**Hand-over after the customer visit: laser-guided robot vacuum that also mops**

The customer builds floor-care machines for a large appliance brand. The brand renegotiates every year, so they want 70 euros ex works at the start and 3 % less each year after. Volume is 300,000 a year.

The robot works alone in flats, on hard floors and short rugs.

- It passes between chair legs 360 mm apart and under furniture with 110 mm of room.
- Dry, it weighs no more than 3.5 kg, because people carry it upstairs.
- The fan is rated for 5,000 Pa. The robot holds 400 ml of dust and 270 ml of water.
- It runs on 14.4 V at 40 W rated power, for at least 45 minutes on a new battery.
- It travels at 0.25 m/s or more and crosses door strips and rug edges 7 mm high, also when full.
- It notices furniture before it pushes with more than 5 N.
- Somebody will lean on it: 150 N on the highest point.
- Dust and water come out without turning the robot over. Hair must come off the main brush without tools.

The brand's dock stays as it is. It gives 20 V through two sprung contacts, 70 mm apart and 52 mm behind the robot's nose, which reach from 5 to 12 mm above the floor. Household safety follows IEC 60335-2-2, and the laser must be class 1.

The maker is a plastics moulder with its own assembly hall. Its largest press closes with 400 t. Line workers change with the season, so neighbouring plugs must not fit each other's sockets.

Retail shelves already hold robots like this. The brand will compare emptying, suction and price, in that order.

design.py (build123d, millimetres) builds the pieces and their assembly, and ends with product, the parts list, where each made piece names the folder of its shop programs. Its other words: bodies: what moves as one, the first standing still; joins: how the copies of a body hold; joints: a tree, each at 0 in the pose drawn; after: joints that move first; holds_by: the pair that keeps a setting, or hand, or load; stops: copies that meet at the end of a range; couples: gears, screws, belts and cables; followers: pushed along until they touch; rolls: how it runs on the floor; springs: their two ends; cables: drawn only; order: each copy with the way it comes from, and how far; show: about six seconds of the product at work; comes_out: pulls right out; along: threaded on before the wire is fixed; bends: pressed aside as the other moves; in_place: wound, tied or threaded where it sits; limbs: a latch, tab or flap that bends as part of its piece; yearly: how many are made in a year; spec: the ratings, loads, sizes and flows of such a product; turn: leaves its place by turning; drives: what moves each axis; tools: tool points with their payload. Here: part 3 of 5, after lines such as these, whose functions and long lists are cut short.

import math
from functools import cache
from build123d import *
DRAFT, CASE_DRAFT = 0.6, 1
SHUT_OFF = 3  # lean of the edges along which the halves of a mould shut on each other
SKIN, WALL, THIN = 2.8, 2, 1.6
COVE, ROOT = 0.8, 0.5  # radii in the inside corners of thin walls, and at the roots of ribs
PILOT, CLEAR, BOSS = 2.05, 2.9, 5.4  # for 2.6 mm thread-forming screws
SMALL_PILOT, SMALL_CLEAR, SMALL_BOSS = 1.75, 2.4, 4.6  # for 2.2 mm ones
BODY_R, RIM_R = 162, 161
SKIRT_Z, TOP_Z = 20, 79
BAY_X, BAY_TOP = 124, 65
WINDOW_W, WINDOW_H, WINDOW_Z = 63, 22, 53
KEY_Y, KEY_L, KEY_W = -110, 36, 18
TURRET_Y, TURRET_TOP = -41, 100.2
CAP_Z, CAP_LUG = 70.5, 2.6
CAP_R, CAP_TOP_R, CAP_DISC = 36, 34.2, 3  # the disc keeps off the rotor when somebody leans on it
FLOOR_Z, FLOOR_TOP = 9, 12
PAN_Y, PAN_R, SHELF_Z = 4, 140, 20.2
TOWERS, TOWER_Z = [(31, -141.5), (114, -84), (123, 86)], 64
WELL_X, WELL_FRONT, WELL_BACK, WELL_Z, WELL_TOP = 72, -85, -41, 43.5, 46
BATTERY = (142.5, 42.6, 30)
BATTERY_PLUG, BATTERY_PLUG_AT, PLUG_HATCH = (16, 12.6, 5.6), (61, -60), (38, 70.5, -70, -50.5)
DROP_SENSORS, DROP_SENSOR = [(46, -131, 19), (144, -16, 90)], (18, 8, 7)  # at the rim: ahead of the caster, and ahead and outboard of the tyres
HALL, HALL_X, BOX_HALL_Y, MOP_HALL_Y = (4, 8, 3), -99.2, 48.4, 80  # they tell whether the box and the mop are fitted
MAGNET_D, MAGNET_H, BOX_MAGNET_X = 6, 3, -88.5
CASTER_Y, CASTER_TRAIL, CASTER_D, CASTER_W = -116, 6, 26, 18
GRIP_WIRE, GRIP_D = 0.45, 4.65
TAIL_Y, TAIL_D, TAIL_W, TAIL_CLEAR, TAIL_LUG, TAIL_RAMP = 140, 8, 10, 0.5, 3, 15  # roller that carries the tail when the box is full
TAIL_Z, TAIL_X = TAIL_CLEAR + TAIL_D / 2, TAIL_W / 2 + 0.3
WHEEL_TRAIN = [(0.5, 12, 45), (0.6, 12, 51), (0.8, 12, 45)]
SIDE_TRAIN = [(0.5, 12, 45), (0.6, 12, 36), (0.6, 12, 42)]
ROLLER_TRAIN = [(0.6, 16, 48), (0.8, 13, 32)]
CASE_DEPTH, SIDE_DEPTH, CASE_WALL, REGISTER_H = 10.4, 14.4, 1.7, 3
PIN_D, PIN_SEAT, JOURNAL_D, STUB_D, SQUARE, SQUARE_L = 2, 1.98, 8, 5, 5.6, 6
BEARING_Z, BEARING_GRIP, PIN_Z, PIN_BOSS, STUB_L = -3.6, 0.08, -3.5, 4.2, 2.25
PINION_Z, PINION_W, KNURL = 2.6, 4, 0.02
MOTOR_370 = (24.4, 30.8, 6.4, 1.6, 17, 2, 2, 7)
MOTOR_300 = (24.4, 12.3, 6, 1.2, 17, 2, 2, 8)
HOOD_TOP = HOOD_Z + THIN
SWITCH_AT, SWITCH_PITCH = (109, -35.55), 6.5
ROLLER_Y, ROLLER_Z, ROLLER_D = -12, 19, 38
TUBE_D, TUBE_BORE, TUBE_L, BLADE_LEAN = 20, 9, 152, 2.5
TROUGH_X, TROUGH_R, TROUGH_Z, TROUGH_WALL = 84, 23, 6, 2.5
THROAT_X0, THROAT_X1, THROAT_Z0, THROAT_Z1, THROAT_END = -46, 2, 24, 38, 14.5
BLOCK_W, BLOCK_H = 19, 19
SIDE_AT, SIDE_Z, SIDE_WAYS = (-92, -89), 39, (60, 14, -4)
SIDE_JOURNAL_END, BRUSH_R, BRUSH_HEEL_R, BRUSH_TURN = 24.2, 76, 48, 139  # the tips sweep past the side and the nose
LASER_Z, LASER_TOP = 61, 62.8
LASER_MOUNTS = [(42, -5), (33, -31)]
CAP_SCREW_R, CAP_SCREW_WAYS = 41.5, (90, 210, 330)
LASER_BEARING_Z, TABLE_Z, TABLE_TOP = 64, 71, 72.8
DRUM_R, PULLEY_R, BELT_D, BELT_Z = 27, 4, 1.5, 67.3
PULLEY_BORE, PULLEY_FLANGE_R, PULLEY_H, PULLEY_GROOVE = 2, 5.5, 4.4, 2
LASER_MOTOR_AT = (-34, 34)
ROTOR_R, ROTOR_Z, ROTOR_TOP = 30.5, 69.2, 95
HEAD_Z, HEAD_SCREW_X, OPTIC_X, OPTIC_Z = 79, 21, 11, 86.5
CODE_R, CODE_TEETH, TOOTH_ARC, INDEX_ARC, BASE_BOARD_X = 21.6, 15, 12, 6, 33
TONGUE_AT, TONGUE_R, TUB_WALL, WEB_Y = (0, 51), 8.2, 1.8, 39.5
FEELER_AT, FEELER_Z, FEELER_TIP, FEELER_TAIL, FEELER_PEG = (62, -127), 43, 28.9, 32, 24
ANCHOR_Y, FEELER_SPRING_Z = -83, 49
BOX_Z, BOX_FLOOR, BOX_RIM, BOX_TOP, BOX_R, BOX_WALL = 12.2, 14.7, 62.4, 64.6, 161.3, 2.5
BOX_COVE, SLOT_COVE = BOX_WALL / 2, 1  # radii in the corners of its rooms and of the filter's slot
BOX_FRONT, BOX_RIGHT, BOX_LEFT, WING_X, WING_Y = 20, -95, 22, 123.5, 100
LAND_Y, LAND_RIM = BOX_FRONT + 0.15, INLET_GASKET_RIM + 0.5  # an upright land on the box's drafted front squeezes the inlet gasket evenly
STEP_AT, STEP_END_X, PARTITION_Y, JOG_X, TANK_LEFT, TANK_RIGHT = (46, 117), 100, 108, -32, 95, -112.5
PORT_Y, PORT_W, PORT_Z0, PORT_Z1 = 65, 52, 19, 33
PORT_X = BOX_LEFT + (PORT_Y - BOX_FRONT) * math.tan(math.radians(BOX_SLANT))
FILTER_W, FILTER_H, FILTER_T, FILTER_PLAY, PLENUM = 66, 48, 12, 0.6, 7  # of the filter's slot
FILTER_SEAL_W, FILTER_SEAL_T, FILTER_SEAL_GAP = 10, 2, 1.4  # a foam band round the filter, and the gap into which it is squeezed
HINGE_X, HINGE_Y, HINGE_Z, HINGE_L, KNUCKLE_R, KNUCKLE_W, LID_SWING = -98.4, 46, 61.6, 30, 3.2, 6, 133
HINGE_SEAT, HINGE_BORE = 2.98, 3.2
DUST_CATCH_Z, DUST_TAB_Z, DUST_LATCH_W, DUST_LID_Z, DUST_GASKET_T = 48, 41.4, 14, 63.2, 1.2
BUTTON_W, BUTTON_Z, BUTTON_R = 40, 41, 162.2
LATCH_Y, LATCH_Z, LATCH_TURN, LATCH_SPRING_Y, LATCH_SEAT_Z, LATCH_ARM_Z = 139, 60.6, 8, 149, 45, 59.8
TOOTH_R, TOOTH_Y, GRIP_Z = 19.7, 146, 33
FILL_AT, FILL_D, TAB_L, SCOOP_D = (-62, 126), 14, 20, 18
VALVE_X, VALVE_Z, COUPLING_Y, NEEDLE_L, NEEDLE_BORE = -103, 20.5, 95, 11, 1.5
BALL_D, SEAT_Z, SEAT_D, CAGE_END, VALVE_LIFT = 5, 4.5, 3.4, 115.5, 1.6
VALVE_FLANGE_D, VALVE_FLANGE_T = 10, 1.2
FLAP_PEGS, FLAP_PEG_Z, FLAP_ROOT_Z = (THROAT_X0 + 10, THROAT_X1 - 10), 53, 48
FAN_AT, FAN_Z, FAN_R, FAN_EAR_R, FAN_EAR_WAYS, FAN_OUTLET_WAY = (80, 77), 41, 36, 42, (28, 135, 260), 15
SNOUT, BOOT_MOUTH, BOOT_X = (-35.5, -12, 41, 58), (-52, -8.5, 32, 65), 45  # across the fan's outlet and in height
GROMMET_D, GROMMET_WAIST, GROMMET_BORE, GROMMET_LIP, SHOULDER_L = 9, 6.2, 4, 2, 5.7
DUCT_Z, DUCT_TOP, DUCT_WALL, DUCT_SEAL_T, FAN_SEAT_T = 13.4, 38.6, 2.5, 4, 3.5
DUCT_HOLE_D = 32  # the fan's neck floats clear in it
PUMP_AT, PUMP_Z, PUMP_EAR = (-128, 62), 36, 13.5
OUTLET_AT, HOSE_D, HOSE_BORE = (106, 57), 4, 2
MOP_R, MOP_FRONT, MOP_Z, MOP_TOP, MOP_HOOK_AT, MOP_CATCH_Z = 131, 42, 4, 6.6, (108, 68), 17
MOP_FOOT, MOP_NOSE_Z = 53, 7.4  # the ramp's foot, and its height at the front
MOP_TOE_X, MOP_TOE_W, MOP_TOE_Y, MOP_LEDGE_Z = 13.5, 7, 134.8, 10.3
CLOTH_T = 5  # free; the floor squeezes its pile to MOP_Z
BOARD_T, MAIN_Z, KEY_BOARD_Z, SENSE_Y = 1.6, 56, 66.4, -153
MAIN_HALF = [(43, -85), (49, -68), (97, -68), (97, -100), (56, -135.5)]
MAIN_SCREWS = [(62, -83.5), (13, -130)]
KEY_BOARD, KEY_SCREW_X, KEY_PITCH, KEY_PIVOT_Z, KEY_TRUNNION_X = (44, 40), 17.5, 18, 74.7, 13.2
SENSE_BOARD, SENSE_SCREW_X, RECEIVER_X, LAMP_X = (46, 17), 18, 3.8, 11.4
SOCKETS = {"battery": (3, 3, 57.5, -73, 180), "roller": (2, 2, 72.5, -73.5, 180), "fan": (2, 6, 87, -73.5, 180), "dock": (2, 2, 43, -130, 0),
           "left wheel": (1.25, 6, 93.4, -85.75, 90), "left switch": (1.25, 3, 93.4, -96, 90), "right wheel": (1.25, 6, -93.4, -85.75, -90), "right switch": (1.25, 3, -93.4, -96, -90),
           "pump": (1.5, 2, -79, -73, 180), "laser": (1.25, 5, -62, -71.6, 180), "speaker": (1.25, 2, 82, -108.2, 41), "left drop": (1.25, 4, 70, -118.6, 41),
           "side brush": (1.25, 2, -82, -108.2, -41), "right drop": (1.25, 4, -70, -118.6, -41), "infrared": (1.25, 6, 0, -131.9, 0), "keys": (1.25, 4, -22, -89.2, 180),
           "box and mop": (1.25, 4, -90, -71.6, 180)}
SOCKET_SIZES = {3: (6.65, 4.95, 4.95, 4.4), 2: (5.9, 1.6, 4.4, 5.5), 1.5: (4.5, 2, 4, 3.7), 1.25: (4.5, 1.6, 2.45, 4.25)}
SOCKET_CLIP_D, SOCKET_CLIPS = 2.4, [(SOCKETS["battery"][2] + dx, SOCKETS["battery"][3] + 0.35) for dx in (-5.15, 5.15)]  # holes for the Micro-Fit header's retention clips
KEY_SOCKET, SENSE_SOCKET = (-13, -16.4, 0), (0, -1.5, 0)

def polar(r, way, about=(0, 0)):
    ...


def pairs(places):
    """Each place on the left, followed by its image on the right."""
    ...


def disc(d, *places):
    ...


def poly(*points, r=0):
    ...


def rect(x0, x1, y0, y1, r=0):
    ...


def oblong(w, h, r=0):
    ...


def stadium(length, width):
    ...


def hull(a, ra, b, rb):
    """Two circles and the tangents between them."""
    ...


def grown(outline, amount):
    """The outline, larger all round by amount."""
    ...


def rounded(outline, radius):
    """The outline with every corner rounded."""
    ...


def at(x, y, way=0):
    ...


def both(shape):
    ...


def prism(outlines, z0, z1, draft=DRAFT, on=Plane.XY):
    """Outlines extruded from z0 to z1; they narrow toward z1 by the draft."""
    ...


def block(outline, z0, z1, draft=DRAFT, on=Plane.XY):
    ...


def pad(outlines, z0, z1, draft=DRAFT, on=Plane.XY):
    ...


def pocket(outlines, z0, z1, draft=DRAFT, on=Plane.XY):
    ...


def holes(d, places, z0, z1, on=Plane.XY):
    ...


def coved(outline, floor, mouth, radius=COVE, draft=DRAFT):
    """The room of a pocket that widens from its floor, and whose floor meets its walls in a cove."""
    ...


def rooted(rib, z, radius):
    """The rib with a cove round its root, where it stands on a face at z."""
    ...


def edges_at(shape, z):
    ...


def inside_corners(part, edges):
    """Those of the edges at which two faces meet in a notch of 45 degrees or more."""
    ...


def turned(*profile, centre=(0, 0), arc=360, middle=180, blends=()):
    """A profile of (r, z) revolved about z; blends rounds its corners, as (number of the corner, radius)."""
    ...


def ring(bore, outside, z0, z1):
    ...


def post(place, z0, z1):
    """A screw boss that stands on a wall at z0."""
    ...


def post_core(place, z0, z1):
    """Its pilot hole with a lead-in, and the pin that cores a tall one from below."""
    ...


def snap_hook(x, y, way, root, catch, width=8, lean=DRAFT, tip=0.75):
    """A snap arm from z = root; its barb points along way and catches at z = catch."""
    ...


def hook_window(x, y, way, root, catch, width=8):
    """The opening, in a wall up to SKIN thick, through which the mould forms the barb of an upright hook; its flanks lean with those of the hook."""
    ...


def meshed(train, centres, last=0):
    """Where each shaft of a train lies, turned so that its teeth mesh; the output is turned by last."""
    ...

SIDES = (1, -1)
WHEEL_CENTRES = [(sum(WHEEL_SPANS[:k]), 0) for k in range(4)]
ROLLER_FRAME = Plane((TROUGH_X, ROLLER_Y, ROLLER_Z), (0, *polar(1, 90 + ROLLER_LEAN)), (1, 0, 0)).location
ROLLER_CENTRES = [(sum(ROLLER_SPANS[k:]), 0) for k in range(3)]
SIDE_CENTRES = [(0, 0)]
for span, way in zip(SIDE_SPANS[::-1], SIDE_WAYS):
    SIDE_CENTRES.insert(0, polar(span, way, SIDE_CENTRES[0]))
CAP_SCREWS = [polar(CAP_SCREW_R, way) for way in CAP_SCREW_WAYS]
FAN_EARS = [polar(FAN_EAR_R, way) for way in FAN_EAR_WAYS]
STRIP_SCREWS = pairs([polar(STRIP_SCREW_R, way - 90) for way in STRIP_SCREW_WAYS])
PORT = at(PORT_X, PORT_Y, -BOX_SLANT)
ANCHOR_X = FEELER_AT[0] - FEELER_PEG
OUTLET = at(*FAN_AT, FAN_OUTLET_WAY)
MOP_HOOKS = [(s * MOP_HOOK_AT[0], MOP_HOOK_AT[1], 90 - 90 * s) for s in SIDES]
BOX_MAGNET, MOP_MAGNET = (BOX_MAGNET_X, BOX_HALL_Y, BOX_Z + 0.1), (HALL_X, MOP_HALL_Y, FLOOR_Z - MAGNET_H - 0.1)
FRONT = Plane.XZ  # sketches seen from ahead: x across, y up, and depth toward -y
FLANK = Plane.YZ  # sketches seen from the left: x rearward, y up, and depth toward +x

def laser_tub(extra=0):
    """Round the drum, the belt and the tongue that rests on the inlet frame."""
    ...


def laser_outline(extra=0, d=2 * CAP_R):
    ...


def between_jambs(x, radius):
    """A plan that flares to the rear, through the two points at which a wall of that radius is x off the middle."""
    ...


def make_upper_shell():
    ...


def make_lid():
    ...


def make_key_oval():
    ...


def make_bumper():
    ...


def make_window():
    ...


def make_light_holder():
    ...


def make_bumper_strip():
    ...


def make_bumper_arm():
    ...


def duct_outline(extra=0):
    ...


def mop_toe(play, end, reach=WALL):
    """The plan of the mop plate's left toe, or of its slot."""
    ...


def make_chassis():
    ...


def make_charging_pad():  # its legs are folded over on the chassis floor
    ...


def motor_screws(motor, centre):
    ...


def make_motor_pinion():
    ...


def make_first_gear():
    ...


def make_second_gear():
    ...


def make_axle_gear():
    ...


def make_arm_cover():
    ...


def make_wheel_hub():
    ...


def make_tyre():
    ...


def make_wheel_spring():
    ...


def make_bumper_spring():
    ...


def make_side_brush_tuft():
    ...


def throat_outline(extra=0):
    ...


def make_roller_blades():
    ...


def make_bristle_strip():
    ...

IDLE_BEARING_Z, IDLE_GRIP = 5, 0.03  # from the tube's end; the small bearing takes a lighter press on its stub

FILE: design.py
def make_bearing_block():
    seat = IDLE_BEARING_Z + 4
    with BuildPart() as holder:  # takes a 684 bearing, 4 x 9 x 4
        pad(oblong(BLOCK_W, BLOCK_H, 1.5), seat + WALL, IDLE_BEARING_Z - 0.5)
        pocket(oblong(BLOCK_W - 3, BLOCK_H - 3, 0.6) - disc(12.6), IDLE_BEARING_Z - 0.5, seat)
        add(turned((0, 4), (4.8, 4), (4.5 - BEARING_GRIP / 2, IDLE_BEARING_Z), (4.5 - BEARING_GRIP / 2, seat), (0, seat)), mode=Mode.SUBTRACT)
        holes(6.8, [(0, 0)], seat, seat + WALL)  # the press bears on the inner ring through this hole
    return holder.part



def make_laser_base():
    mounts, board = pairs(LASER_MOUNTS), pairs([(BASE_BOARD_X, 0)])
    with BuildPart() as base:
        pad(laser_outline(), LASER_Z, LASER_TOP, 0)
        web = rect(-24, 24, WEB_Y, WEB_Y + TUB_WALL) - hull((0, 0), CAP_R - TUB_WALL, LASER_MOTOR_AT, 13 - TUB_WALL)
        stays = [at(0, 0, way) * rect(CAP_R - 1, CAP_SCREW_R, -TUB_WALL / 2, TUB_WALL / 2) for way in CAP_SCREW_WAYS[1:]]
        pad([laser_tub(), *stays], LASER_TOP, CAP_Z)  # the wall stiffens the base and seats the cap
        add([coved(room, LASER_TOP, CAP_Z) for room in (laser_tub(-TUB_WALL) - web).faces()], mode=Mode.SUBTRACT)
        holes(4.2, motor_screws(MOTOR_300, LASER_MOTOR_AT), LASER_TOP, LASER_TOP + COVE)  # the heads seat clear of the cove
        pad([hull((0, 0), 12, p, 4.2) - hull((0, 0), 10.6, p, 2.8) - laser_tub(-TUB_WALL / 2) for p in mounts], LASER_TOP, LASER_TOP + 4.5)  # rims of the ears
        add(turned((8, LASER_TOP), (11.6, LASER_TOP), (11.4, LASER_BEARING_Z), (10 + BEARING_GRIP / 2, LASER_BEARING_Z), (10 + BEARING_GRIP / 2, LASER_BEARING_Z + 2.8), (9.85, TABLE_Z - 0.4), (9.5, TABLE_Z), (8, TABLE_Z)))  # takes a 6804 bearing
        add([post(p, LASER_TOP, CAP_Z) for p in CAP_SCREWS])
        add([core for p in CAP_SCREWS for core in post_core(p, LASER_Z, CAP_Z)], mode=Mode.SUBTRACT)
        pad(disc(SMALL_BOSS, *board) + rect(-CAP_R - 0.7, -BASE_BOARD_X, -1.5, 1.5), LASER_TOP, LASER_Z + 7.4)
        pocket(disc(SMALL_PILOT + 0.05, *board), LASER_Z, LASER_Z + 6)
        pocket(disc(16), TABLE_Z, LASER_Z, -CASE_DRAFT)
        holes(CLEAR, mounts, LASER_Z, LASER_TOP)
        holes(MOTOR_300[2] + 0.1, [LASER_MOTOR_AT], LASER_Z, LASER_TOP)
        holes(2.2, motor_screws(MOTOR_300, LASER_MOTOR_AT), LASER_Z, LASER_TOP)
        pocket(at(CODE_R, 0) * oblong(7.6, 4.6), LASER_Z, LASER_TOP, 0)  # for the light gate
    return base.part


def make_turntable():
    bosses, flange = pairs([(HEAD_SCREW_X, 0)]), BELT_Z - BELT_D / 2 - 0.15
    with BuildPart() as table:
        add(turned((14.4, TABLE_TOP), (14.5, TABLE_Z), (16 - BEARING_GRIP / 2, TABLE_Z), (16 - BEARING_GRIP / 2, TABLE_Z - 2.8), (16.12, 65.4), (16.5, 65), (17.6, 65), (17.7, TABLE_Z), (DRUM_R - 1.6, TABLE_Z), (DRUM_R - 1.5, 65),
                   (DRUM_R + 2, 65), (DRUM_R + 2, flange), (DRUM_R, flange), (DRUM_R - 0.1, TABLE_TOP)))  # takes a 6804 bearing
        # Code ring: the leading edges are evenly spaced, and the one narrow tooth marks the zero of the scan
        tooth = lambda arc: (disc(2 * CODE_R + 1.3) - disc(2 * CODE_R - 1.3)) & poly((0, 0), polar(30, 0), polar(30, -arc))
        pad([at(0, 0, k * 360 / CODE_TEETH) * tooth(TOOTH_ARC if k else INDEX_ARC) for k in range(CODE_TEETH)], TABLE_Z, LASER_BEARING_Z)
        pad(disc(SMALL_BOSS + 0.2, *bosses), TABLE_TOP, HEAD_Z)
        pocket(disc(SMALL_PILOT + 0.08, *bosses), HEAD_Z, TABLE_Z + 0.6)
    return table.part


def optic_ports():
    return prism(disc(8.4, *pairs([(OPTIC_X, OPTIC_Z)])), -24, -40, 0, FRONT)


def make_laser_rotor():
    wells, seat = pairs([(HEAD_SCREW_X, 0)]), HEAD_Z + 1.2
    with BuildPart() as rotor:
        add(turned((ROTOR_R - 1.5, ROTOR_Z), (ROTOR_R, ROTOR_Z), (ROTOR_R - 0.5, ROTOR_TOP), (0, ROTOR_TOP), (0, ROTOR_TOP - 1.5), (ROTOR_R - 2, ROTOR_TOP - 1.5), blends=[(2, 1.5), (5, COVE)]))
        pad(disc(7.8, *wells), ROTOR_TOP - 1, seat)
        fillet(inside_corners(rotor.part, edges_at(rotor.part, ROTOR_TOP - 1.5)), COVE)
        pocket(disc(5.2, *wells), ROTOR_TOP, seat + 1.4)
        holes(SMALL_CLEAR, wells, seat, seat + 2)
        add(optic_ports(), mode=Mode.SUBTRACT)
    return rotor.part


def make_laser_pulley():
    half, groove = PULLEY_H / 2, PULLEY_GROOVE / 2
    with BuildPart() as pulley:
        add(turned((PULLEY_BORE / 2, -half), (PULLEY_FLANGE_R, -half), (PULLEY_FLANGE_R, -groove), (PULLEY_R, -groove), (PULLEY_R, groove), (PULLEY_FLANGE_R, groove), (PULLEY_FLANGE_R, half), (PULLEY_BORE / 2, half)))
    return pulley.part



def box_outline(less=0):
    plan = poly((BOX_RIGHT, BOX_FRONT), (BOX_LEFT, BOX_FRONT), STEP_AT, (TANK_LEFT, STEP_AT[1]), (TANK_LEFT, 200), (TANK_RIGHT, 200), (TANK_RIGHT, WING_Y), (BOX_RIGHT, WING_Y))
    return (grown(plan, -less) if less else plan) & disc(2 * (BOX_R - less))


def box_wings():
    """The rear wall, which runs on past the tank."""
    return (disc(2 * BOX_R) - disc(2 * (BOX_R - BOX_WALL))) & between_jambs(WING_X, BOX_R)


@cache
def box_body():
    """The box before it is hollowed."""
    body = block(box_outline(), BOX_RIM, BOX_Z).fuse(block(box_wings(), BOX_RIM, BOX_Z))
    return body.fillet(BOX_COVE, inside_corners(body, body.edges())) & box_envelope()


def box_room(outline, mouth, floor, radius=BOX_COVE):
    """A room of the box, with all its corners rounded."""
    room = block(outline, mouth, floor) & box_envelope(BOX_WALL if mouth > floor else -1)
    return room.fillet(radius, room.edges() - edges_at(room, mouth))


def dust_side(extra=0):
    """The part of the plan that lies ahead of the partition between dust and water."""
    plan = poly((-150, 0), (60, 0), (60, PARTITION_Y), (JOG_X, PARTITION_Y), (JOG_X - 8, WING_Y + 0.1), (-150, WING_Y + 0.1))
    return grown(plan, extra) if extra else plan


def dust_lid_outline(extra=0):
    plan = poly((BOX_RIGHT, BOX_FRONT), (BOX_LEFT, BOX_FRONT), STEP_AT, (BOX_RIGHT + 18, STEP_AT[1]), (BOX_RIGHT, WING_Y - 1)) & dust_side(1.1)
    return grown(plan, extra) if extra else plan


def latch_well(extra=0):
    return rect(-BUTTON_W / 2 - 0.8 - extra, BUTTON_W / 2 + 0.8 + extra, LATCH_Y - 4 - extra, 200)


def tank_outline(less=0):
    return (box_outline(BOX_WALL + less) - dust_side(2.4 + less) - latch_well(BOX_WALL + less)).faces().sort_by(SortBy.AREA)[-1]


def box_envelope(less=0):
    """The chamfer under the rear edge."""
    return turned((0, BOX_Z + less), (150 - 0.3 * less, BOX_Z + less), (172 - 0.3 * less, 28 + less), (172, 70), (0, 70))


def filter_outline(less=0):
    return rect(-PLENUM - FILTER_T + less, -PLENUM - less, -FILTER_W / 2 + less, FILTER_W / 2 - less)


def filter_frame():
    return PORT * rect(-PLENUM - FILTER_T - 2.1, -1, -FILTER_W / 2 - 2.1, FILTER_W / 2 + 2.1)


def hinge_pin(d, y0=HINGE_Y):
    return block(disc(d, (HINGE_X, HINGE_Z)), -y0, -HINGE_Y - HINGE_L, 0, FRONT)


def knuckle(section, y0, y1, parting):
    """A section seen from ahead, between two places on the hinge; its ends are drafted both ways from the mould's parting."""
    plan = rect(-110, -80, y0, y1)
    return block(section, 0, -100, 0, FRONT) & block(plan, parting, 50).fuse(block(plan, parting, 70))


def box_inlets():
    """What the front slides form: the dirt inlet, the holes for its flap, and the port and cage of the valve."""
    front = prism([throat_outline(), disc(3, *[(x, FLAP_PEG_Z) for x in FLAP_PEGS])], -BOX_FRONT + 1, -BOX_FRONT - 3, 0, FRONT)
    port = block(disc(7, (VALVE_X, VALVE_Z)), -WING_Y + 1, -WING_Y - 3.5, 0, FRONT)
    return front + [port.fuse(block(disc(BALL_D + 0.65, (VALVE_X, VALVE_Z)), -WING_Y - 3, -CAGE_END, on=FRONT))]


def box_outlets():
    """Three windows to the fan duct."""
    pitch = PORT_W / 3
    windows = [at(PORT_Y + k * pitch, (PORT_Z0 + PORT_Z1) / 2) * oblong(pitch - 2, PORT_Z1 - PORT_Z0, 1.5) for k in (-1, 0, 1)]
    return [window & PORT * block(rect(-BOX_WALL - 1.5, 1, -40, 40), 0, BOX_RIM, 0) for window in prism(windows, PORT_X + 10, PORT_X - 12, 0, FLANK)]


def button_notch():
    return block(rect(-BUTTON_W / 2 - 0.55, BUTTON_W / 2 + 0.55, 155, 200), BOX_RIM, BUTTON_Z - 3.1)


def make_box():
    with BuildPart() as box:
        add(box_body())
        pad(rect(THROAT_X0 - LAND_RIM, THROAT_X1 + LAND_RIM, LAND_Y, BOX_FRONT + 1), BOX_Z, THROAT_Z1 + LAND_RIM, 0)
        rooms = [(box_outline(BOX_WALL) & dust_side()) - filter_frame(), tank_outline()]
        add([box_room(room, BOX_RIM, BOX_Z + 1) for room in rooms], mode=Mode.SUBTRACT)
        bearings = both(rect(12.5, 14.3, LATCH_Y - 4.8, LATCH_Y + 3.8))  # of the button
        add(box_room((box_outline(BOX_WALL) & latch_well()) - bearings, BOX_RIM, GRIP_Z + BOX_WALL, COVE), mode=Mode.SUBTRACT)
        add(box_room(box_outline(BOX_WALL + 0.4) & latch_well(), BOX_Z, GRIP_Z), mode=Mode.SUBTRACT)  # a finger hooks in here from below while the thumb presses the button
        slot = [filter_outline(-FILTER_PLAY), rect(-26, -BOX_WALL, 2.5 - FILTER_W / 2, FILTER_W / 2 - 2.5)]
        for part in prism([PORT * outline for outline in slot], BOX_RIM, BOX_RIM - FILTER_H):
            add(part.fillet(SLOT_COVE, part.edges() - edges_at(part, BOX_RIM)), mode=Mode.SUBTRACT)
        pad(PORT * rect(-1.1, 1.2, 1 - DUST_LATCH_W / 2, DUST_LATCH_W / 2 - 1), BOX_RIM, DUST_CATCH_Z + 0.1)  # catch for the dust lid
        eye = at(HINGE_X, HINGE_Z) * oblong(2 * KNUCKLE_R, 2 * KNUCKLE_R, 2.4) + rect(HINGE_X, BOX_RIGHT + 1, HINGE_Z - KNUCKLE_R, BOX_RIM - 0.5)
        add([knuckle(eye, y, y + KNUCKLE_W, BOX_RIM) for y in (HINGE_Y, HINGE_Y + HINGE_L - KNUCKLE_W)])
        pad(disc(MAGNET_D + 3.4, BOX_MAGNET[:2]), BOX_FLOOR, BOX_MAGNET[2] + MAGNET_H + THIN)
        pocket(disc(MAGNET_D + 0.15, BOX_MAGNET[:2]), BOX_Z, BOX_MAGNET[2] + MAGNET_H)
        add(button_notch(), mode=Mode.SUBTRACT)
        pocket(rect(-16, 16, LATCH_Y - 1.52, LATCH_Y + 1.78), LATCH_Z - 1.6, BOX_RIM, -DRAFT)  # the latched button's axle bears on its front wall
        add(rooted(block(at(0, LATCH_SPRING_Y) * (oblong(8, 1.4) + oblong(1.4, 6.4)), LATCH_SEAT_Z, GRIP_Z + 1, -DRAFT), GRIP_Z + BOX_WALL, COVE))  # seat of its spring
        pad(disc(3.4, (0, LATCH_SPRING_Y)) & at(0, LATCH_SPRING_Y) * (oblong(8, 1.4) + oblong(1.4, 8)), LATCH_SEAT_Z, LATCH_ARM_Z - 4.5)
        cage = block(rect(VALVE_X - 4.3, VALVE_X + 4.3, WING_Y + 5.6, CAGE_END + 1.5), VALVE_Z + 4.3, BOX_FLOOR - 0.5, -DRAFT)  # guides the valve's ball and seats its spring
        add(cage & box_envelope(1))
        pocket(rect(VALVE_X - 1.5, VALVE_X + 1.5, WING_Y + 5, CAGE_END - 1.5), VALVE_Z + 4.3, VALVE_Z)
        add(box_inlets() + box_outlets() + [hinge_pin(HINGE_SEAT)], mode=Mode.SUBTRACT)
    return box.part


def plug_head(extra=0):
    return disc(FILL_D + 4.8 + 2 * extra) + rect(0, TAB_L + extra, -4.5 - extra, 4.5 + extra, 3)

def make_tank_lid():
    with BuildPart() as lid:
        swing = rect(HINGE_X - 9, BOX_RIGHT + 4, BOX_FRONT, WING_Y + 1.4)  # room for the corner of the open dust lid
        pad((box_outline() + box_wings() - dust_lid_outline(0.2) - swing - rect(-BUTTON_W / 2 - 0.4, BUTTON_W / 2 + 0.4, 157, 200) - rect(-9, 9, TOOTH_Y - 0.5, 200)).faces().sort_by(SortBy.AREA)[-1], BOX_RIM, BOX_TOP, 0)
        tongue = rounded(tank_outline(0.1), BOX_COVE) - rounded(tank_outline(1.4), ROOT)
        pad([rect(x0, x1, 0, 200) & tongue for x0, x1 in ((-100, -26), (26, 96))], BOX_RIM, BOX_RIM - 1.5, 0)  # tongues that locate it for welding
        scoop = (FILL_AT[0] + TAB_L + 1.5, FILL_AT[1])
        pad(hull(FILL_AT, FILL_D / 2 + 4.5, scoop, SCOOP_D / 2 + 2), BOX_RIM, BOX_TOP - 4, 0)
        pad(disc(SCOOP_D + 4, scoop), BOX_TOP - 4, BOX_TOP - 7, 20)
        pocket(at(*FILL_AT) * plug_head(0.3), BOX_TOP - 2, BOX_TOP, 0)
        pocket(disc(SCOOP_D, scoop), BOX_TOP, BOX_TOP - 5, 15)  # a fingertip gets under the plug's tab here
        holes(FILL_D, [FILL_AT], BOX_TOP - 4, BOX_TOP)
    return lid.part


def latch_layer(*section):
    """A section across the box's slanted wall, as wide as the dust lid's latch, which tapers toward its tab."""
    return PORT * (block(poly(*section), -20, 20, 0, FRONT) & block(oblong(30, DUST_LATCH_W), BOX_TOP + 1, DUST_TAB_Z - 1, SHUT_OFF))


def latch_window():
    """The opening through which the mould forms the latch's barb."""
    return latch_layer((0.3, DUST_CATCH_Z), (1.35, DUST_CATCH_Z), (1.55, BOX_TOP + 1), (-0.65, BOX_TOP + 1))


LATCH_BACK = [(6.5, DUST_TAB_Z + 1.4), (3.6, DUST_TAB_Z + 1.4), (3, DUST_TAB_Z + 2), (2.8, DUST_LID_Z)]
LID_KNUCKLE = (HINGE_Y + KNUCKLE_W + 0.2, HINGE_Y + HINGE_L - KNUCKLE_W - 0.2)


def make_dust_lid():
    top = BOX_TOP + 0.2
    with BuildPart() as lid:
        pad(dust_lid_outline() + PORT * rect(-1, 2.8, -DUST_LATCH_W / 2 - 4, DUST_LATCH_W / 2 + 4), DUST_LID_Z, top, 0)
        pad(dust_lid_outline(-4.2) - dust_lid_outline(-5.7) - grown(filter_frame(), 2.5) - rect(BOX_LEFT - 4, 60, PORT_Y, 200), DUST_LID_Z, DUST_LID_Z - 7)  # stiffening rim
        fillet(inside_corners(lid.part, lid.edges().filter_by(lambda edge: edge.length > 5)), 0.7)
        eye = disc(2 * KNUCKLE_R, (HINGE_X, HINGE_Z)) + rect(HINGE_X - 5, HINGE_X + KNUCKLE_R, HINGE_Z, top) + rect(HINGE_X, BOX_RIGHT + 1, DUST_LID_Z, top)
        add(knuckle(eye, *LID_KNUCKLE, DUST_LID_Z))  # its heel stops the open lid on the box's wall
        barb = [(0.3, DUST_CATCH_Z), (0.3, DUST_CATCH_Z - 0.5), (1.45, DUST_CATCH_Z - 3), (1.5, DUST_TAB_Z + 1.2), (2.7, DUST_TAB_Z), (6.5, DUST_TAB_Z)]
        add(latch_layer(*barb, *LATCH_BACK, (1.3, DUST_LID_Z), (1.3, DUST_CATCH_Z)))  # a finger under its tab frees the latch and lifts the lid
        add([latch_window(), hinge_pin(HINGE_BORE)], mode=Mode.SUBTRACT)
    return lid.part


def make_dust_gasket():
    with BuildPart() as gasket:
        pad(dust_lid_outline() - dust_lid_outline(-3.5) + filter_frame(), 0, DUST_GASKET_T, 0)  # it seals over the filter too
    return gasket.part


def make_release_button():
    face = (disc(2 * BUTTON_R) - disc(2 * BUTTON_R - 6)) & rect(-BUTTON_W / 2, BUTTON_W / 2, 0, 200)
    with BuildPart() as button:
        pad(face, LATCH_Z, BOX_TOP)
        pad(face, LATCH_Z, BUTTON_Z)
        pad(rect(-12, 12, LATCH_Y - 1, 159.6), LATCH_ARM_Z, BOX_RIM - 0.1, 0)
        pad(disc(2 * BOX_R - 2) & rect(2 - BUTTON_W / 2, BUTTON_W / 2 - 2, LATCH_Y + 5, 200), LATCH_ARM_Z, BOX_RIM - 0.1, 0)
        gusset = block(poly((LATCH_SPRING_Y, LATCH_ARM_Z), (160, LATCH_ARM_Z), (160, BUTTON_Z + 6)), 0, 20, 0, FLANK)
        add(both(gusset & block(rect(9, 10.4, LATCH_Y, 160), LATCH_ARM_Z, BUTTON_Z)))
        pad(disc(3, (LATCH_Y, LATCH_Z)), -15.5, 15.5, 0, FLANK)
        tooth = poly((TOOTH_Y, BOX_RIM - 0.1), (160, BOX_RIM - 0.1), (160, BAY_TOP + 1.6), (156.4, BAY_TOP + 1.6)) & disc(2 * TOOTH_R, (LATCH_Y, LATCH_Z))
        for x in (-8, -1, 6):  # ramped teeth that catch behind the shell's rear wall; their backs are concentric with the pivot
            pad(tooth, x, x + 2, 0, FLANK)
        pad(disc(3.4, (0, LATCH_SPRING_Y)), LATCH_ARM_Z, LATCH_ARM_Z - 2.9, 0)
    return button.part


def make_fill_plug():
    r = FILL_D / 2
    with BuildPart() as plug:
        pad(plug_head() - disc(1.3), -2, 0, 0)  # the tab peels it out, and the pinhole vents the tank
        add(turned((r + 0.2, -2), (r + 0.2, -4.1), (r + 0.55, -4.4), (r - 0.4, -6.5), (r - 1.8, -6.5), (r - 1.8, -2)))
    return plug.part


def make_tank_valve():
    with BuildPart() as valve:  # its waist seals on the needle; with the box out, the sprung ball shuts its inner end
        add(turned((2.2, -VALVE_FLANGE_T), (VALVE_FLANGE_D / 2, -VALVE_FLANGE_T), (VALVE_FLANGE_D / 2, 0), (3.7, 0), (3.7, BOX_WALL), (4.2, BOX_WALL), (3, SEAT_Z), (SEAT_D / 2, SEAT_Z), (1.4, 2)))
    return valve.part


def make_inlet_flap():
    with BuildPart() as flap:
        pad(rect(THROAT_X0 - 2, THROAT_X1 + 2, THROAT_Z0 - 2, FLAP_PEG_Z + 3.5, 2), 0, 0.8, 0)
        neck = 0.8 + BOX_WALL
        add([turned((0, 0.8), (1.6, 0.8), (1.6, neck), (2, neck), (1.1, neck + 1.4), (0, neck + 1.4), centre=(x, FLAP_PEG_Z)) for x in FLAP_PEGS])  # barbed pegs
    return flap.part


def coupling_pins():
    """The bore of the tail, and that of the needle with the slot that lets water past the ball."""
    slot = block(oblong(0.8, 4), -NEEDLE_L, 1.1 - NEEDLE_L, 0, FRONT)
    return [block(disc(1), 8, 0, on=FRONT), block(disc(NEEDLE_BORE), -NEEDLE_L, 0, on=FRONT).fuse(slot)]


def make_water_coupling():
    with BuildPart() as coupling:
        add([block(oblong(9, 2.06), 0, z) for z in (4, -4)])
        add(FRONT * turned((0, 8), (1.1, 8), (1.45, 6.8), (1.2, 6.8), (1.2, 3), (1.6, 3), (1.7, 0), (1.55, 0.4 - NEEDLE_L), (1.3, -NEEDLE_L), (0, -NEEDLE_L)))  # barb for the hose, and needle
        add(coupling_pins(), mode=Mode.SUBTRACT)
    return coupling.part


# ==== Air duct and mop

FAN_IN_PORT = tuple((PORT.inverse() * Pos(*FAN_AT)).position)[:2]


def duct_mouth(extra=0):
    return at(0, (PORT_Z0 + PORT_Z1) / 2) * oblong(PORT_W + 2 * extra, PORT_Z1 - PORT_Z0 + 2 * extra, 1.5 + extra)


def make_fan_duct():
    with BuildPart() as duct:
        pad(duct_outline(), DUCT_Z, DUCT_TOP)
        fillet(duct.faces().sort_by(Axis.Z)[-1].edges(), 1)
        room = block(duct_outline(-DUCT_WALL), DUCT_Z, DUCT_TOP - DUCT_WALL)
        add(room.fillet(1, edges_at(room, DUCT_TOP - DUCT_WALL)), mode=Mode.SUBTRACT)
        holes(DUCT_HOLE_D, [FAN_IN_PORT], DUCT_TOP - DUCT_WALL, DUCT_TOP)
        pocket(duct_mouth(), 0, 6, 0, FLANK)
    return duct.part


def make_duct_gasket():
    with BuildPart() as gasket:
        pad(duct_outline(1.2) - duct_outline(-DUCT_WALL - 0.1), 0, 2, 0)
    return gasket.part


def make_duct_seal():
    with BuildPart() as seal:
        pad(duct_mouth(4) - duct_mouth(), 0, DUCT_SEAL_T, 0)
    return seal.part


def make_fan_seat():
    with BuildPart() as seat:
        add(ring(30, 40, 0, FAN_SEAT_T))
    return seat.part


def make_exhaust_boot():
    """Leads the air from the fan's snout to the grille; its lip is squeezed on the inside of the shell."""
    lip = SKIN - 0.35
    with BuildPart() as boot:
        pad(rect(*BOOT_MOUTH, 3), BOOT_X, 70, 1, FLANK)
        pocket(grown(rect(*BOOT_MOUTH, 3), -1.6), BOOT_X + 1.5, 70, -DRAFT / 2, FLANK)
        add(OUTLET.inverse() * turned((0, SKIRT_Z), (BODY_R - lip, SKIRT_Z), (RIM_R - lip, TOP_Z), (0, TOP_Z), middle=FAN_OUTLET_WAY), mode=Mode.INTERSECT)
        pad(grown(rect(*SNOUT), 1.5), BOOT_X, BOOT_X - 5, 1, FLANK)
        pocket(grown(rect(*SNOUT), -0.5), BOOT_X - 5, BOOT_X + 1.5, 0, FLANK)
    return boot.part


def mop_outline(less=0):
    notch = TAIL_X + TAIL_LUG + 0.9 + less
    return (disc(2 * (MOP_R - less), (0, PAN_Y)) & rect(-200, 200, MOP_FRONT + less, 200)) - rect(-notch, notch, TAIL_Y - TAIL_RAMP - 4 - less, 200, 2 + less)


def under_toes():
    """The room through which the mould forms the undersides of the toes."""
    top = MOP_LEDGE_Z + 0.1
    return both(block(mop_toe(0.1, MOP_TOE_Y + 2.7, 0), top, MOP_Z, -SHUT_OFF) & block(rect(0, 50, MOP_TOE_Y, 200), top, MOP_Z, -0.8))


def make_mop_plate():
    top, reach = MOP_TOP, OUTLET_AT[0] + 4
    with BuildPart() as plate:
        pad(mop_outline(), MOP_Z, top, 0)
        channel = rect(-reach - 1.3, reach + 1.3, OUTLET_AT[1] - 4.3, OUTLET_AT[1] + 4.3, 2) - rect(-reach, reach, OUTLET_AT[1] - 3, OUTLET_AT[1] + 3, 1)
        ribs = [mop_outline(1.5) & rect(x - 0.8, x + 0.8, OUTLET_AT[1] + 3.5, 200) for x in range(-75, 76, 30)]
        pad([mop_outline(0.8) - mop_outline(2.4), channel, *ribs], top, FLOOR_Z)
        wedge = poly((MOP_FRONT, top), (MOP_FOOT, top), (MOP_FRONT + 3, FLOOR_Z), (MOP_FRONT, FLOOR_Z))
        add(block(wedge, -200, 200, 0, FLANK) & block(mop_outline(), MOP_Z, FLOOR_Z + 1, 0))  # backs the ramp
        pocket(poly((MOP_FRONT - 1, MOP_NOSE_Z), (MOP_FRONT, MOP_NOSE_Z), (MOP_FOOT, MOP_Z), (MOP_FOOT, MOP_Z - 1), (MOP_FRONT - 1, MOP_Z - 1)), -200, 200, 0, FLANK)  # ramp that rides up on door strips
        holes(1.6, [(x, OUTLET_AT[1]) for x in (-70, 0, 70)], MOP_Z, top)
        pad(both(mop_toe(0, MOP_TOE_Y + 1)), top, MOP_LEDGE_Z + 0.1)  # toes that hold the rear edge up
        pad(both(mop_toe(-0.1, MOP_TOE_Y + 2.6, 1.9)), MOP_LEDGE_Z + 0.1, FLOOR_TOP - 0.35, 0)
        add(under_toes(), mode=Mode.SUBTRACT)
        pad(disc(MAGNET_D + 3, MOP_MAGNET[:2]), top, FLOOR_Z, 0)
        holes(MAGNET_D + 0.1, [MOP_MAGNET[:2]], MOP_MAGNET[2], FLOOR_Z)
        add([snap_hook(*hook, top, MOP_CATCH_Z, lean=SHUT_OFF) for hook in MOP_HOOKS])
        add([hook_window(*hook, top, MOP_CATCH_Z) for hook in MOP_HOOKS], mode=Mode.SUBTRACT)
    return plate.part


def make_mop_cloth():
    with BuildPart() as cloth:
        pad(mop_outline(0.5) & rect(-200, 200, MOP_FOOT + 0.5, 200), 0, CLOTH_T, 0)
        fillet(cloth.edges().filter_by(Axis.Z).group_by(Axis.Y)[0], 6)
    return cloth.part


# ==== Circuit boards

def circuit_board(outline, screws, hole):
    with BuildPart() as board:
        pad(outline, 0, BOARD_T, 0)
        holes(hole, screws, 0, BOARD_T)
    return board.part


MAIN_OUTLINE = MAIN_HALF + [(-x, y) for x, y in MAIN_HALF[::-1]]


def make_main_board():
    return circuit_board(poly(*MAIN_OUTLINE, r=2) - [disc(SOCKET_CLIP_D, clip) for clip in SOCKET_CLIPS], pairs(MAIN_SCREWS), CLEAR)


def make_key_board():
    return circuit_board(oblong(*KEY_BOARD, 2), pairs([(KEY_SCREW_X, 0)]), SMALL_CLEAR)


def make_infrared_board():
    return circuit_board(oblong(*SENSE_BOARD, 2), pairs([(SENSE_SCREW_X, 0)]), SMALL_CLEAR)


# ==== Bought parts

def cross_recess(d, top, depth):
    pocket(oblong(d, 0.22 * d) + oblong(0.22 * d, d), top, top - depth, 0)


@cache
def make_screw(d, length, head, height, point):
    with BuildPart() as screw:
        add(turned((0, -length), (0.1 * d if point > d / 2 else d / 2 - point, -length), (d / 2, point - length), (d / 2, 0), (head / 2, 0), (head / 2, height), (0, height), blends=[(5, 0.45 * height)]))
        cross_recess(d, height, 0.6 * height)
    return screw.part


def make_countersunk_screw(d, length, head):
    with BuildPart() as screw:
        add(turned((0, -length), (0.1 * d, -length), (d / 2, 0.8 * d - length), (d / 2, (d - head) / 2), (head / 2, 0), (0, 0)))
        cross_recess(0.9 * d, 0, 0.3 * d)
    return screw.part


def make_ball():
    with BuildPart() as ball:
        Sphere(BALL_D / 2)
    return ball.part


def make_pin(d, length):
    with BuildPart() as pin:
        pad(disc(d), 0, length, 0)
        chamfer(pin.edges().filter_by(GeomType.CIRCLE), d / 10)
    return pin.part


def make_bearing_ring(bore, outside, width, inner):
    step = bore + 0.32 * (outside - bore)
    with BuildPart() as race:
        if inner:
            add(ring(bore, step, 0, width))
        else:
            land = outside - 0.3 * (outside - bore)
            add(turned((step / 2 + 0.03, 0.3), (land / 2, 0.3), (land / 2, 0), (outside / 2, 0), (outside / 2, width), (land / 2, width), (land / 2, width - 0.3), (step / 2 + 0.03, width - 0.3)))
    return race.part


def make_grip_ring():
    with BuildPart() as clip:
        with BuildSketch(Plane.XZ):
            with Locations(((GRIP_D - GRIP_WIRE) / 2, GRIP_WIRE / 2)):
                Circle(GRIP_WIRE / 2)
        revolve(axis=Axis.Z, revolution_arc=295)
    return clip.part


def make_motor(motor, encoder=False):
    can, length, boss, boss_h, pitch, thread, shaft, _ = motor
    cap = length / 6
    with BuildPart() as body:
        add(turned((0, boss_h), (boss / 2, boss_h), (boss / 2, 0), (can / 2, 0), (can / 2, cap - length), (can / 2 - 0.5, cap - length), (can / 2 - 0.5, -length), (boss / 2, -length), (boss / 2, -length - 1.2), (0, -length - 1.2), blends=[(3, 0.9)]))
        pad([at(s * 0.33 * can, 0) * oblong(0.4, 2.5) for s in SIDES], -length, -length - 2.5, 0)  # terminals
        if encoder:
            pad(disc(can - 1), -length - 1.2, -length - 2.4, 0)  # board with two Hall sensors
            pad([at(*polar(9, way), way) * oblong(1.6, 4) for way in (45, 135)], -length - 2.4, -length - 5, 0)
        holes(shaft + 0.04, [(0, 0)], boss_h, -length - 3)
        holes(thread, motor_screws(motor, (0, 0)), 0, -3)
    return body.part


def make_motor_shaft(motor, encoder=False):
    length, d, end = motor[1], motor[6], motor[7]
    raised = (d + KNURL) / 2
    with BuildPart() as shaft:
        add(turned((0, -length - 1), (d / 2, -length - 1), (d / 2, 2.2), (raised, 2.4), (raised, end - 0.2), (d / 2 - 0.2, end), (0, end)))
        if encoder:
            pad(disc(d), -length, -length - 3, 0)
            pad(disc(14), -length - 2.9, -length - 5.2, 0)  # magnetic disc
    return shaft.part


def make_fan_housing():
    snout = at(0, 0, FAN_OUTLET_WAY) * rect(0, BOOT_X + 1.5, *SNOUT[:2])
    mouth = at(0, 0, FAN_OUTLET_WAY) * rect(0, BOOT_X + 2, SNOUT[0] + 1.5, SNOUT[1] - 1.5)
    with BuildPart() as housing:
        pad(disc(2 * FAN_R) + snout, 0, 17, 0)
        pad([at(0, 0, way) * rect(FAN_R - 2, FAN_EAR_R + 4, -5, 5, 2) for way in FAN_EAR_WAYS], 0, WALL, 0)
        pad(disc(29.6), -4, 0, 0)
        pad(disc(50), 17, 18.6, 0)  # driver board
        pad(disc(34), 18.6, 29, 0)  # motor
        fillet(housing.faces().sort_by(Axis.Z)[-1].edges(), 2)
        pocket(disc(2 * FAN_R - 4.5, polar(0.8, FAN_OUTLET_WAY - 135)) + mouth, 1.5, 15.5, 0)
        holes(26, [(0, 0)], -4, 2)
        holes(3.04, [(0, 0)], 15, 27)
        pocket([at(*ear, way) * (disc(GROMMET_WAIST) + rect(0, 6, -2.6, 2.6)) for ear, way in zip(FAN_EARS, FAN_EAR_WAYS)], 0, WALL, 0)
    return housing.part


def make_grommet():
    with BuildPart() as grommet:
        add(ring(GROMMET_BORE, GROMMET_D, -GROMMET_LIP, WALL + GROMMET_LIP))
        add(ring(GROMMET_WAIST, GROMMET_D + 1, 0, WALL), mode=Mode.SUBTRACT)
    return grommet.part


def make_shoulder_screw():
    with BuildPart() as screw:
        add(make_screw(2.6, 13, 8, 1.8, 2.08))
        pad(disc(GROMMET_BORE - 0.1), 0, -SHOULDER_L, 0)
    return screw.part


def make_fan_impeller():
    with BuildPart() as impeller:
        add([ring(24, 60, 4, 5), block(disc(60), 11, 12, 0), block(disc(8), 7, 15, 0), block(disc(3), 15, 26.5, 0)])
        with BuildSketch(Plane.XY.offset(5)):
            with PolarLocations(0, 9):
                add((disc(40.8, (8, 19.5)) - disc(39.2, (8, 19.5))) & (disc(59) - disc(25)) & rect(0, 40, -10, 19))
        extrude(amount=6)
    return impeller.part


PUMP_PORTS = [(5, 12), (-5, 12), (0, 5.5)]  # inlet, right outlet, left outlet


def make_pump():
    with BuildPart() as pump:
        pad(disc(16), -12, 0, 0)
        pad(stadium(2 * PUMP_EAR + 7, 8).rotate(Axis.Z, 90), 0, WALL, 0)
        pad(oblong(17, 17, 2), 0, 17, 0)
        pad(disc(2.4, *PUMP_PORTS), 8, 14, 0, FLANK)
        holes(1.4, PUMP_PORTS, 4, 14, FLANK)
        pocket(rect(-6, 6, 4.5, 13), 2, 5, 0, FLANK)  # valve chamber
        holes(CLEAR, [(0, s * PUMP_EAR) for s in SIDES], 0, WALL)
    return pump.part


PUMP_MOUTHS = [(PUMP_AT[0] + 9, PUMP_AT[1] + y, PUMP_Z + z) for y, z in PUMP_PORTS]
SUPPLY_WAY = [(VALVE_X, COUPLING_Y - 3, VALVE_Z), (VALVE_X, PUMP_MOUTHS[0][1], VALVE_Z), (VALVE_X, *PUMP_MOUTHS[0][1:]), PUMP_MOUTHS[0]]
RIGHT_WAY = [PUMP_MOUTHS[1], (-OUTLET_AT[0], *PUMP_MOUTHS[1][1:]), (-OUTLET_AT[0], OUTLET_AT[1], FLOOR_TOP + 1)]
LEFT_WAY = [PUMP_MOUTHS[2], (-97.8, *PUMP_MOUTHS[2][1:]), (-97.8, 10, PUMP_MOUTHS[2][2]), (-60, 10, 50.5), (60, 10, 50.5), (94, 24, 32), (94, 45, 28), (*OUTLET_AT, 28), (*OUTLET_AT, FLOOR_TOP + 1)]


def make_hose(way):
    with BuildPart() as hose:
        with BuildLine() as path:
            FilletPolyline(*way, radius=6.5)
        with BuildSketch(Plane(way[0], z_dir=Vector(way[1]) - Vector(way[0]))):
            Circle(HOSE_D / 2)
            Circle(HOSE_BORE / 2, mode=Mode.SUBTRACT)
        sweep(path=path.line)
    return hose.part


def make_battery():
    with BuildPart() as pack:
        pad(oblong(*BATTERY[1:], 6), -BATTERY[0] / 2, BATTERY[0] / 2, 0, FLANK)
        pad(at(BATTERY_PLUG_AT[0], BATTERY_PLUG_AT[1] - (WELL_FRONT + WELL_BACK) / 2) * oblong(*BATTERY_PLUG[:2]), 0, BATTERY[2] / 2 + BATTERY_PLUG[2], 0)  # its socket with the latching plug in it
    return pack.part


FILTER_FOOT = BOX_RIM - FILTER_H + FILTER_SEAL_GAP


def filter_face(extra=0):
    """The filter's frame, seen along the air's way; its flanks lean with those of its slot."""
    half, foot = FILTER_W / 2 + FILTER_PLAY - FILTER_SEAL_GAP + extra, FILTER_FOOT - extra
    lean = (BOX_RIM - foot) * math.tan(math.radians(DRAFT))
    return poly((-half, BOX_RIM), (lean - half, foot), (half - lean, foot), (half, BOX_RIM))


def make_filter():
    with BuildPart() as cartridge:
        pad(filter_face(), -PLENUM - FILTER_T, -PLENUM, 0, FLANK)
        pocket(rect(3.5 - FILTER_W / 2, FILTER_W / 2 - 3.5, FILTER_FOOT + 2, BOX_RIM - 2), -30, 0, 0, FLANK)
        pleats = [(-PLENUM - FILTER_T / 2 + (4.2 if k % 2 else -4.2), (k / 20 - 0.5) * (FILTER_W - 6)) for k in range(21)]
        pad(poly(*[(x + 0.8, y) for x, y in pleats], *[(x - 0.8, y) for x, y in pleats[::-1]]), FILTER_FOOT + 1, BOX_RIM - 1, 0)
        pad(at(-PLENUM - FILTER_T, 0) * oblong(12, 20, 2), BOX_RIM - 2, BOX_RIM - 0.6, 0)  # pull tab
    return cartridge.part


def make_filter_seal():
    middle = -PLENUM - FILTER_T / 2
    with BuildPart() as band:  # it seals the flanks and the foot; the dust lid's gasket seals the top
        pad(filter_face(FILTER_SEAL_T) - filter_face(), middle - FILTER_SEAL_W / 2, middle + FILTER_SEAL_W / 2, 0, FLANK)
        fillet(band.edges().filter_by(Axis.X).group_by(Axis.Z)[0], FILTER_SEAL_T)
    return band.part


def make_range_head():
    with BuildPart() as head:
        pad(disc(53) & oblong(60, 36), 0, 1.2, 0)
        pad(rect(-16, 16, -10, 16, 2), 1.2, 12.6, 0)
        pad(disc(7.6, *pairs([(OPTIC_X, OPTIC_Z - HEAD_Z)])), -15, -23.5, 0, FRONT)  # laser and camera
        add(ring(8, 16, TABLE_Z + 0.6 - HEAD_Z, 0))  # receiving coil round the light link
        holes(SMALL_CLEAR, pairs([(HEAD_SCREW_X, 0)]), 0, 1.2)
    return head.part


def make_laser_board():
    with BuildPart() as board:
        pad(oblong(2 * BASE_BOARD_X + 7, 20, 2), -1.2, 0, 0)
        add(ring(8, 15.6, 0, TABLE_Z - LASER_Z))  # sending coil round the light link
        pad(at(-12, -5) * oblong(12, 5), -1.2, -5, 0)  # socket
        holes(SMALL_CLEAR, pairs([(BASE_BOARD_X, 0)]), -1.2, 0)
    return board.part


def make_light_gate():
    with BuildPart() as gate:
        pad(oblong(7, 4), 0, 6.2, 0)
        pocket(oblong(3, 4), 1.7, 6.2, 0)
    return gate.part


def make_belt():
    with BuildPart() as belt:
        path = hull((0, 0), DRUM_R + BELT_D / 2 - 0.05, LASER_MOTOR_AT, PULLEY_R + BELT_D / 2 - 0.02).wire()
        with BuildSketch(Plane(path @ 0, z_dir=path % 0)):
            Circle(BELT_D / 2)
        sweep(path=path)
    return belt.part


def make_drop_sensor():
    with BuildPart() as sensor:
        pad(oblong(*DROP_SENSOR[:2]), 0, DROP_SENSOR[2], 0)
        pad(oblong(14, 5, 1), -2.7, 0, 0)
        pocket(oblong(1, 6), -2.7, -2.2, 0)  # between emitter and receiver
    return sensor.part


def make_hall_switch():
    with BuildPart() as switch:
        pad(oblong(*HALL[:2], 0.5), 0, HALL[2], 0)
    return switch.part


def make_magnet():
    with BuildPart() as magnet:
        pad(disc(MAGNET_D), 0, MAGNET_H, 0)
    return magnet.part


def make_speaker():
    with BuildPart() as speaker:
        add(turned((12, 0), (14, 0), (14, 1.2), (11, 2.6), (6.75, 2.6), (6.75, 5), (0, 5), (0, 1), (4, 1.8)))
    return speaker.part


def make_switch_case():
    with BuildPart() as case:
        pad(rect(-6.4, 6.4, -1.5, 5), -2.9, 2.9, 0)
        pad([at(x, -3.25) * oblong(0.5, 3.5) for x in (-5.08, 0, 5.08)], -0.6, 0.6, 0)
        holes(2, pairs([(SWITCH_PITCH / 2, 0)]), -2.9, 2.9)
        holes(1.3, [SWITCH_HINGE], -1.7, 1.7)
    return case.part


SWITCH_HINGE = (-5.4, 5.3)


def make_switch_lever():
    with BuildPart() as lever:
        pad(at(*SWITCH_HINGE, 12.5) * (disc(1.2) + rect(0, 10.8, -0.15, 0.15)), -1.6, 1.6, 0)
    return lever.part


def make_tact_body():
    with BuildPart() as body:
        pad(oblong(6, 6), 0, 3.5, 0)
        pad([at(0, y) * oblong(9, 0.7) for y in (-2.25, 2.25)], 0, 0.3, 0)
        holes(3.7, [(0, 0)], 2.45, 3.5)
    return body.part


def make_socket(pitch, pins):
    """A keyed side-entry header with its lead's plug in it."""
    ends, back, depth, height = SOCKET_SIZES[pitch]
    width, front = (pins - 1) * pitch + ends, -depth
    with BuildPart() as socket:
        pad(rect(-width / 2, width / 2, front, back), 0, height, 0)
        pad(rect(1 - width / 2, width / 2 - 1, front - 2, front), 0.6, height - 0.6, 0)
        pad(rect(-0.8, 0.8, front - 1.5, front), height - 0.6, height, 0)  # key
    return socket.part


def make_tact_button():
    with BuildPart() as button:
        pad(disc(3.5), 2.7, 5, 0)
    return button.part


# ==== Places in the product

FLIP = Rot(180, 0, 0)
WHEEL_SHAFTS, ROLLER_SHAFTS = meshed(WHEEL_TRAIN, WHEEL_CENTRES), meshed(ROLLER_TRAIN, ROLLER_CENTRES)
SIDE_SHAFTS = meshed(SIDE_TRAIN, SIDE_CENTRES, -BRUSH_TURN)
AXLE = Pos(*WHEEL_CENTRES[-1])
ROLLER = ROLLER_FRAME * Pos(0, 0, -TROUGH_X)
IDLE_END = Plane((-TUBE_L / 2, ROLLER_Y, ROLLER_Z), (0, 1, 0), (-1, 0, 0)).location
BRUSH = at(*SIDE_AT, BRUSH_TURN)
TURRET = Pos(0, TURRET_Y)
SWITCHES = [Pos(SWITCH_AT[0], SWITCH_AT[1], HOOD_TOP + 2.9) * FLIP, Pos(-SWITCH_AT[0], SWITCH_AT[1], HOOD_TOP + 2.9) * Rot(0, 0, 180)]
REARWARD = Rot(-90, 0, 0)
CASTER_AXLE = Pos(0, CASTER_Y + CASTER_TRAIL, CASTER_D / 2) * Rot(0, 90, 0)
TAIL_AXLE = Pos(0, TAIL_Y, TAIL_Z) * Rot(0, 90, 0)
SENSE_BOARD_AT = Pos(0, SENSE_Y + BOARD_T, WINDOW_Z) * Rot(90, 0, 0)
KEY_BOARD_AT = Pos(0, KEY_Y, KEY_BOARD_Z)
KEYS = [KEY_BOARD_AT * Pos(0, s * KEY_PITCH / 2, BOARD_T) for s in SIDES]
GATES = pairs([(FEELER_AT[0] - FEELER_TAIL, FEELER_AT[1])])


def box_lean(z):
    """How far the box's drafted walls stand in at that height."""
    return (BOX_RIM - z) * math.tan(math.radians(DRAFT))


FLAP_AT = Pos(0, BOX_FRONT + BOX_WALL + box_lean(0) + 0.8) * Rot(90 + DRAFT, 0, 0)


def sockets(pitch, pins):
    return [Pos(0, 0, MAIN_Z + BOARD_T) * at(*s[2:]) for s in SOCKETS.values() if s[:2] == (pitch, pins)]


if __name__ == "__main__":
    screw, small_screw = make_screw(2.6, 8, 4.9, 2.16, 2.08), make_screw(2.2, 6.5, 4.2, 1.83, 1.76)
    m2_screw, m25_screw = make_screw(2, 4, 4, 1.6, 0.24), make_screw(2.5, 4, 5, 2.1, 0.3)
    countersunk, small_countersunk = make_countersunk_screw(2.6, 10, 5.2), make_countersunk_screw(2.2, 6.5, 3.8)
    washer_screw, long_screw = make_screw(2.6, 6, 7, 1.8, 2.08), make_screw(2.2, 9.5, 4.2, 1.83, 1.76)
    gear_pin, long_pin, gate = make_pin(PIN_D, 16), make_pin(PIN_D, 20), make_light_gate()
    inner_688, outer_688 = make_bearing_ring(8, 16, 5, True), make_bearing_ring(8, 16, 5, False)
    motor_pinion, first_gear, second_gear, axle_gear = make_motor_pinion(), make_first_gear(), make_second_gear(), make_axle_gear()
    wheel_motor, wheel_shaft, flat_motor, flat_shaft = make_motor(MOTOR_370, True), make_motor_shaft(MOTOR_370, True), make_motor(MOTOR_300), make_motor_shaft(MOTOR_300)
    arm_cover, hub, tyre, wheel_spring = make_arm_cover(), make_wheel_hub(), make_tyre(), make_wheel_spring()
    switch_case, switch_lever, tact_body, tact_button = make_switch_case(), make_switch_lever(), make_tact_body(), make_tact_button()
    bumper_arm, bumper_spring, contact, drop_sensor = make_bumper_arm(), make_bumper_spring(), make_charging_pad(), make_drop_sensor()
    tuft, bristles, blade = make_side_brush_tuft(), make_bristle_strip(), make_roller_blades()
    grommet, shoulder_screw, hall_switch, magnet = make_grommet(), make_shoulder_screw(), make_hall_switch(), make_magnet()
    ph2, ph6, zh2 = make_socket(2, 2), make_socket(2, 6), make_socket(1.5, 2)
    gh2, gh3, gh4, gh5, gh6 = (make_socket(1.25, pins) for pins in range(2, 7))
    case_top, side_top = Pos(0, 0, CASE_DEPTH + THIN), Pos(0, 0, SIDE_DEPTH + THIN)
    assembly = Compound(children=[
        Location() * make_chassis(),  # Chassis-1
        Location() * make_upper_shell(),  # Upper shell-1
        Location() * make_lid(),  # Lid-1
        *[Pos(x, y, TOWER_Z - WALL) * FLIP * screw for x, y in pairs(TOWERS)],  # Shell screw
        Pos(0, KEY_Y) * make_key_oval(),  # Key oval-1
        KEY_BOARD_AT * make_key_board(),  # Key board-1
        *[place * tact_body for place in KEYS],  # Key switch
        *[place * tact_button for place in KEYS],  # Key switch button
        KEY_BOARD_AT * Pos(0, 0, BOARD_T) * at(*KEY_SOCKET) * gh4,  # Key socket-1
        *[KEY_BOARD_AT * Pos(s * KEY_SCREW_X, 0) * FLIP * small_screw for s in SIDES],  # Key board screw
        Location() * make_bumper(),  # Bumper-1
        Location() * make_window(),  # Window-1
        Location() * make_light_holder(),  # Light holder-1
        SENSE_BOARD_AT * make_infrared_board(),  # Infrared board-1
        SENSE_BOARD_AT * Rot(0, 180, 0) * at(*SENSE_SOCKET) * gh6,  # Infrared socket-1
        *[SENSE_BOARD_AT * Pos(s * SENSE_SCREW_X, 0) * FLIP * small_screw for s in SIDES],  # Infrared board screw
        Location() * make_bumper_strip(),  # Bumper strip-1
        *[Pos(x, y, SKIRT_Z - THIN) * FLIP * small_countersunk for x, y in STRIP_SCREWS],  # Strip screw
        *[Pos(0, 0, FEELER_Z + 0.1) * at(s * FEELER_AT[0], FEELER_AT[1], 90 - 90 * s) * bumper_arm for s in SIDES],  # Bumper arm
        *[Pos(x, y, FEELER_Z + 3.3) * washer_screw for x, y in pairs([FEELER_AT])],  # Bumper arm screw
        *[Pos(s * ANCHOR_X, FEELER_AT[1] + 1.5, FEELER_SPRING_Z) * REARWARD * bumper_spring for s in SIDES],  # Bumper spring
        Pos(0, 0, MAIN_Z) * make_main_board(),  # Main board-1
        *[Pos(x, y, MAIN_Z) * FLIP * gate for x, y in GATES],  # Bumper gate
        Pos(0, 0, MAIN_Z) * at(*SOCKETS["battery"][2:]) * Rot(0, 180, 0) * make_socket(3, 3),  # Battery socket-1
        *[place * ph2 for place in sockets(2, 2)],  # Power socket two-way
        *[place * ph6 for place in sockets(2, 6)],  # Power socket six-way
        *[place * zh2 for place in sockets(1.5, 2)],  # Pump socket

        *[place * gh2 for place in sockets(1.25, 2)],  # Socket two-way
        *[place * gh3 for place in sockets(1.25, 3)],  # Socket three-way
        *[place * gh4 for place in sockets(1.25, 4)],  # Socket four-way
        *[place * gh5 for place in sockets(1.25, 5)],  # Socket five-way
        *[place * gh6 for place in sockets(1.25, 6)],  # Socket six-way
        *[Pos(x, y, MAIN_Z + BOARD_T) * screw for x, y in pairs(MAIN_SCREWS)],  # Main board screw
        Pos(0, (WELL_FRONT + WELL_BACK) / 2, FLOOR_TOP + BATTERY[2] / 2) * make_battery(),  # Battery-1
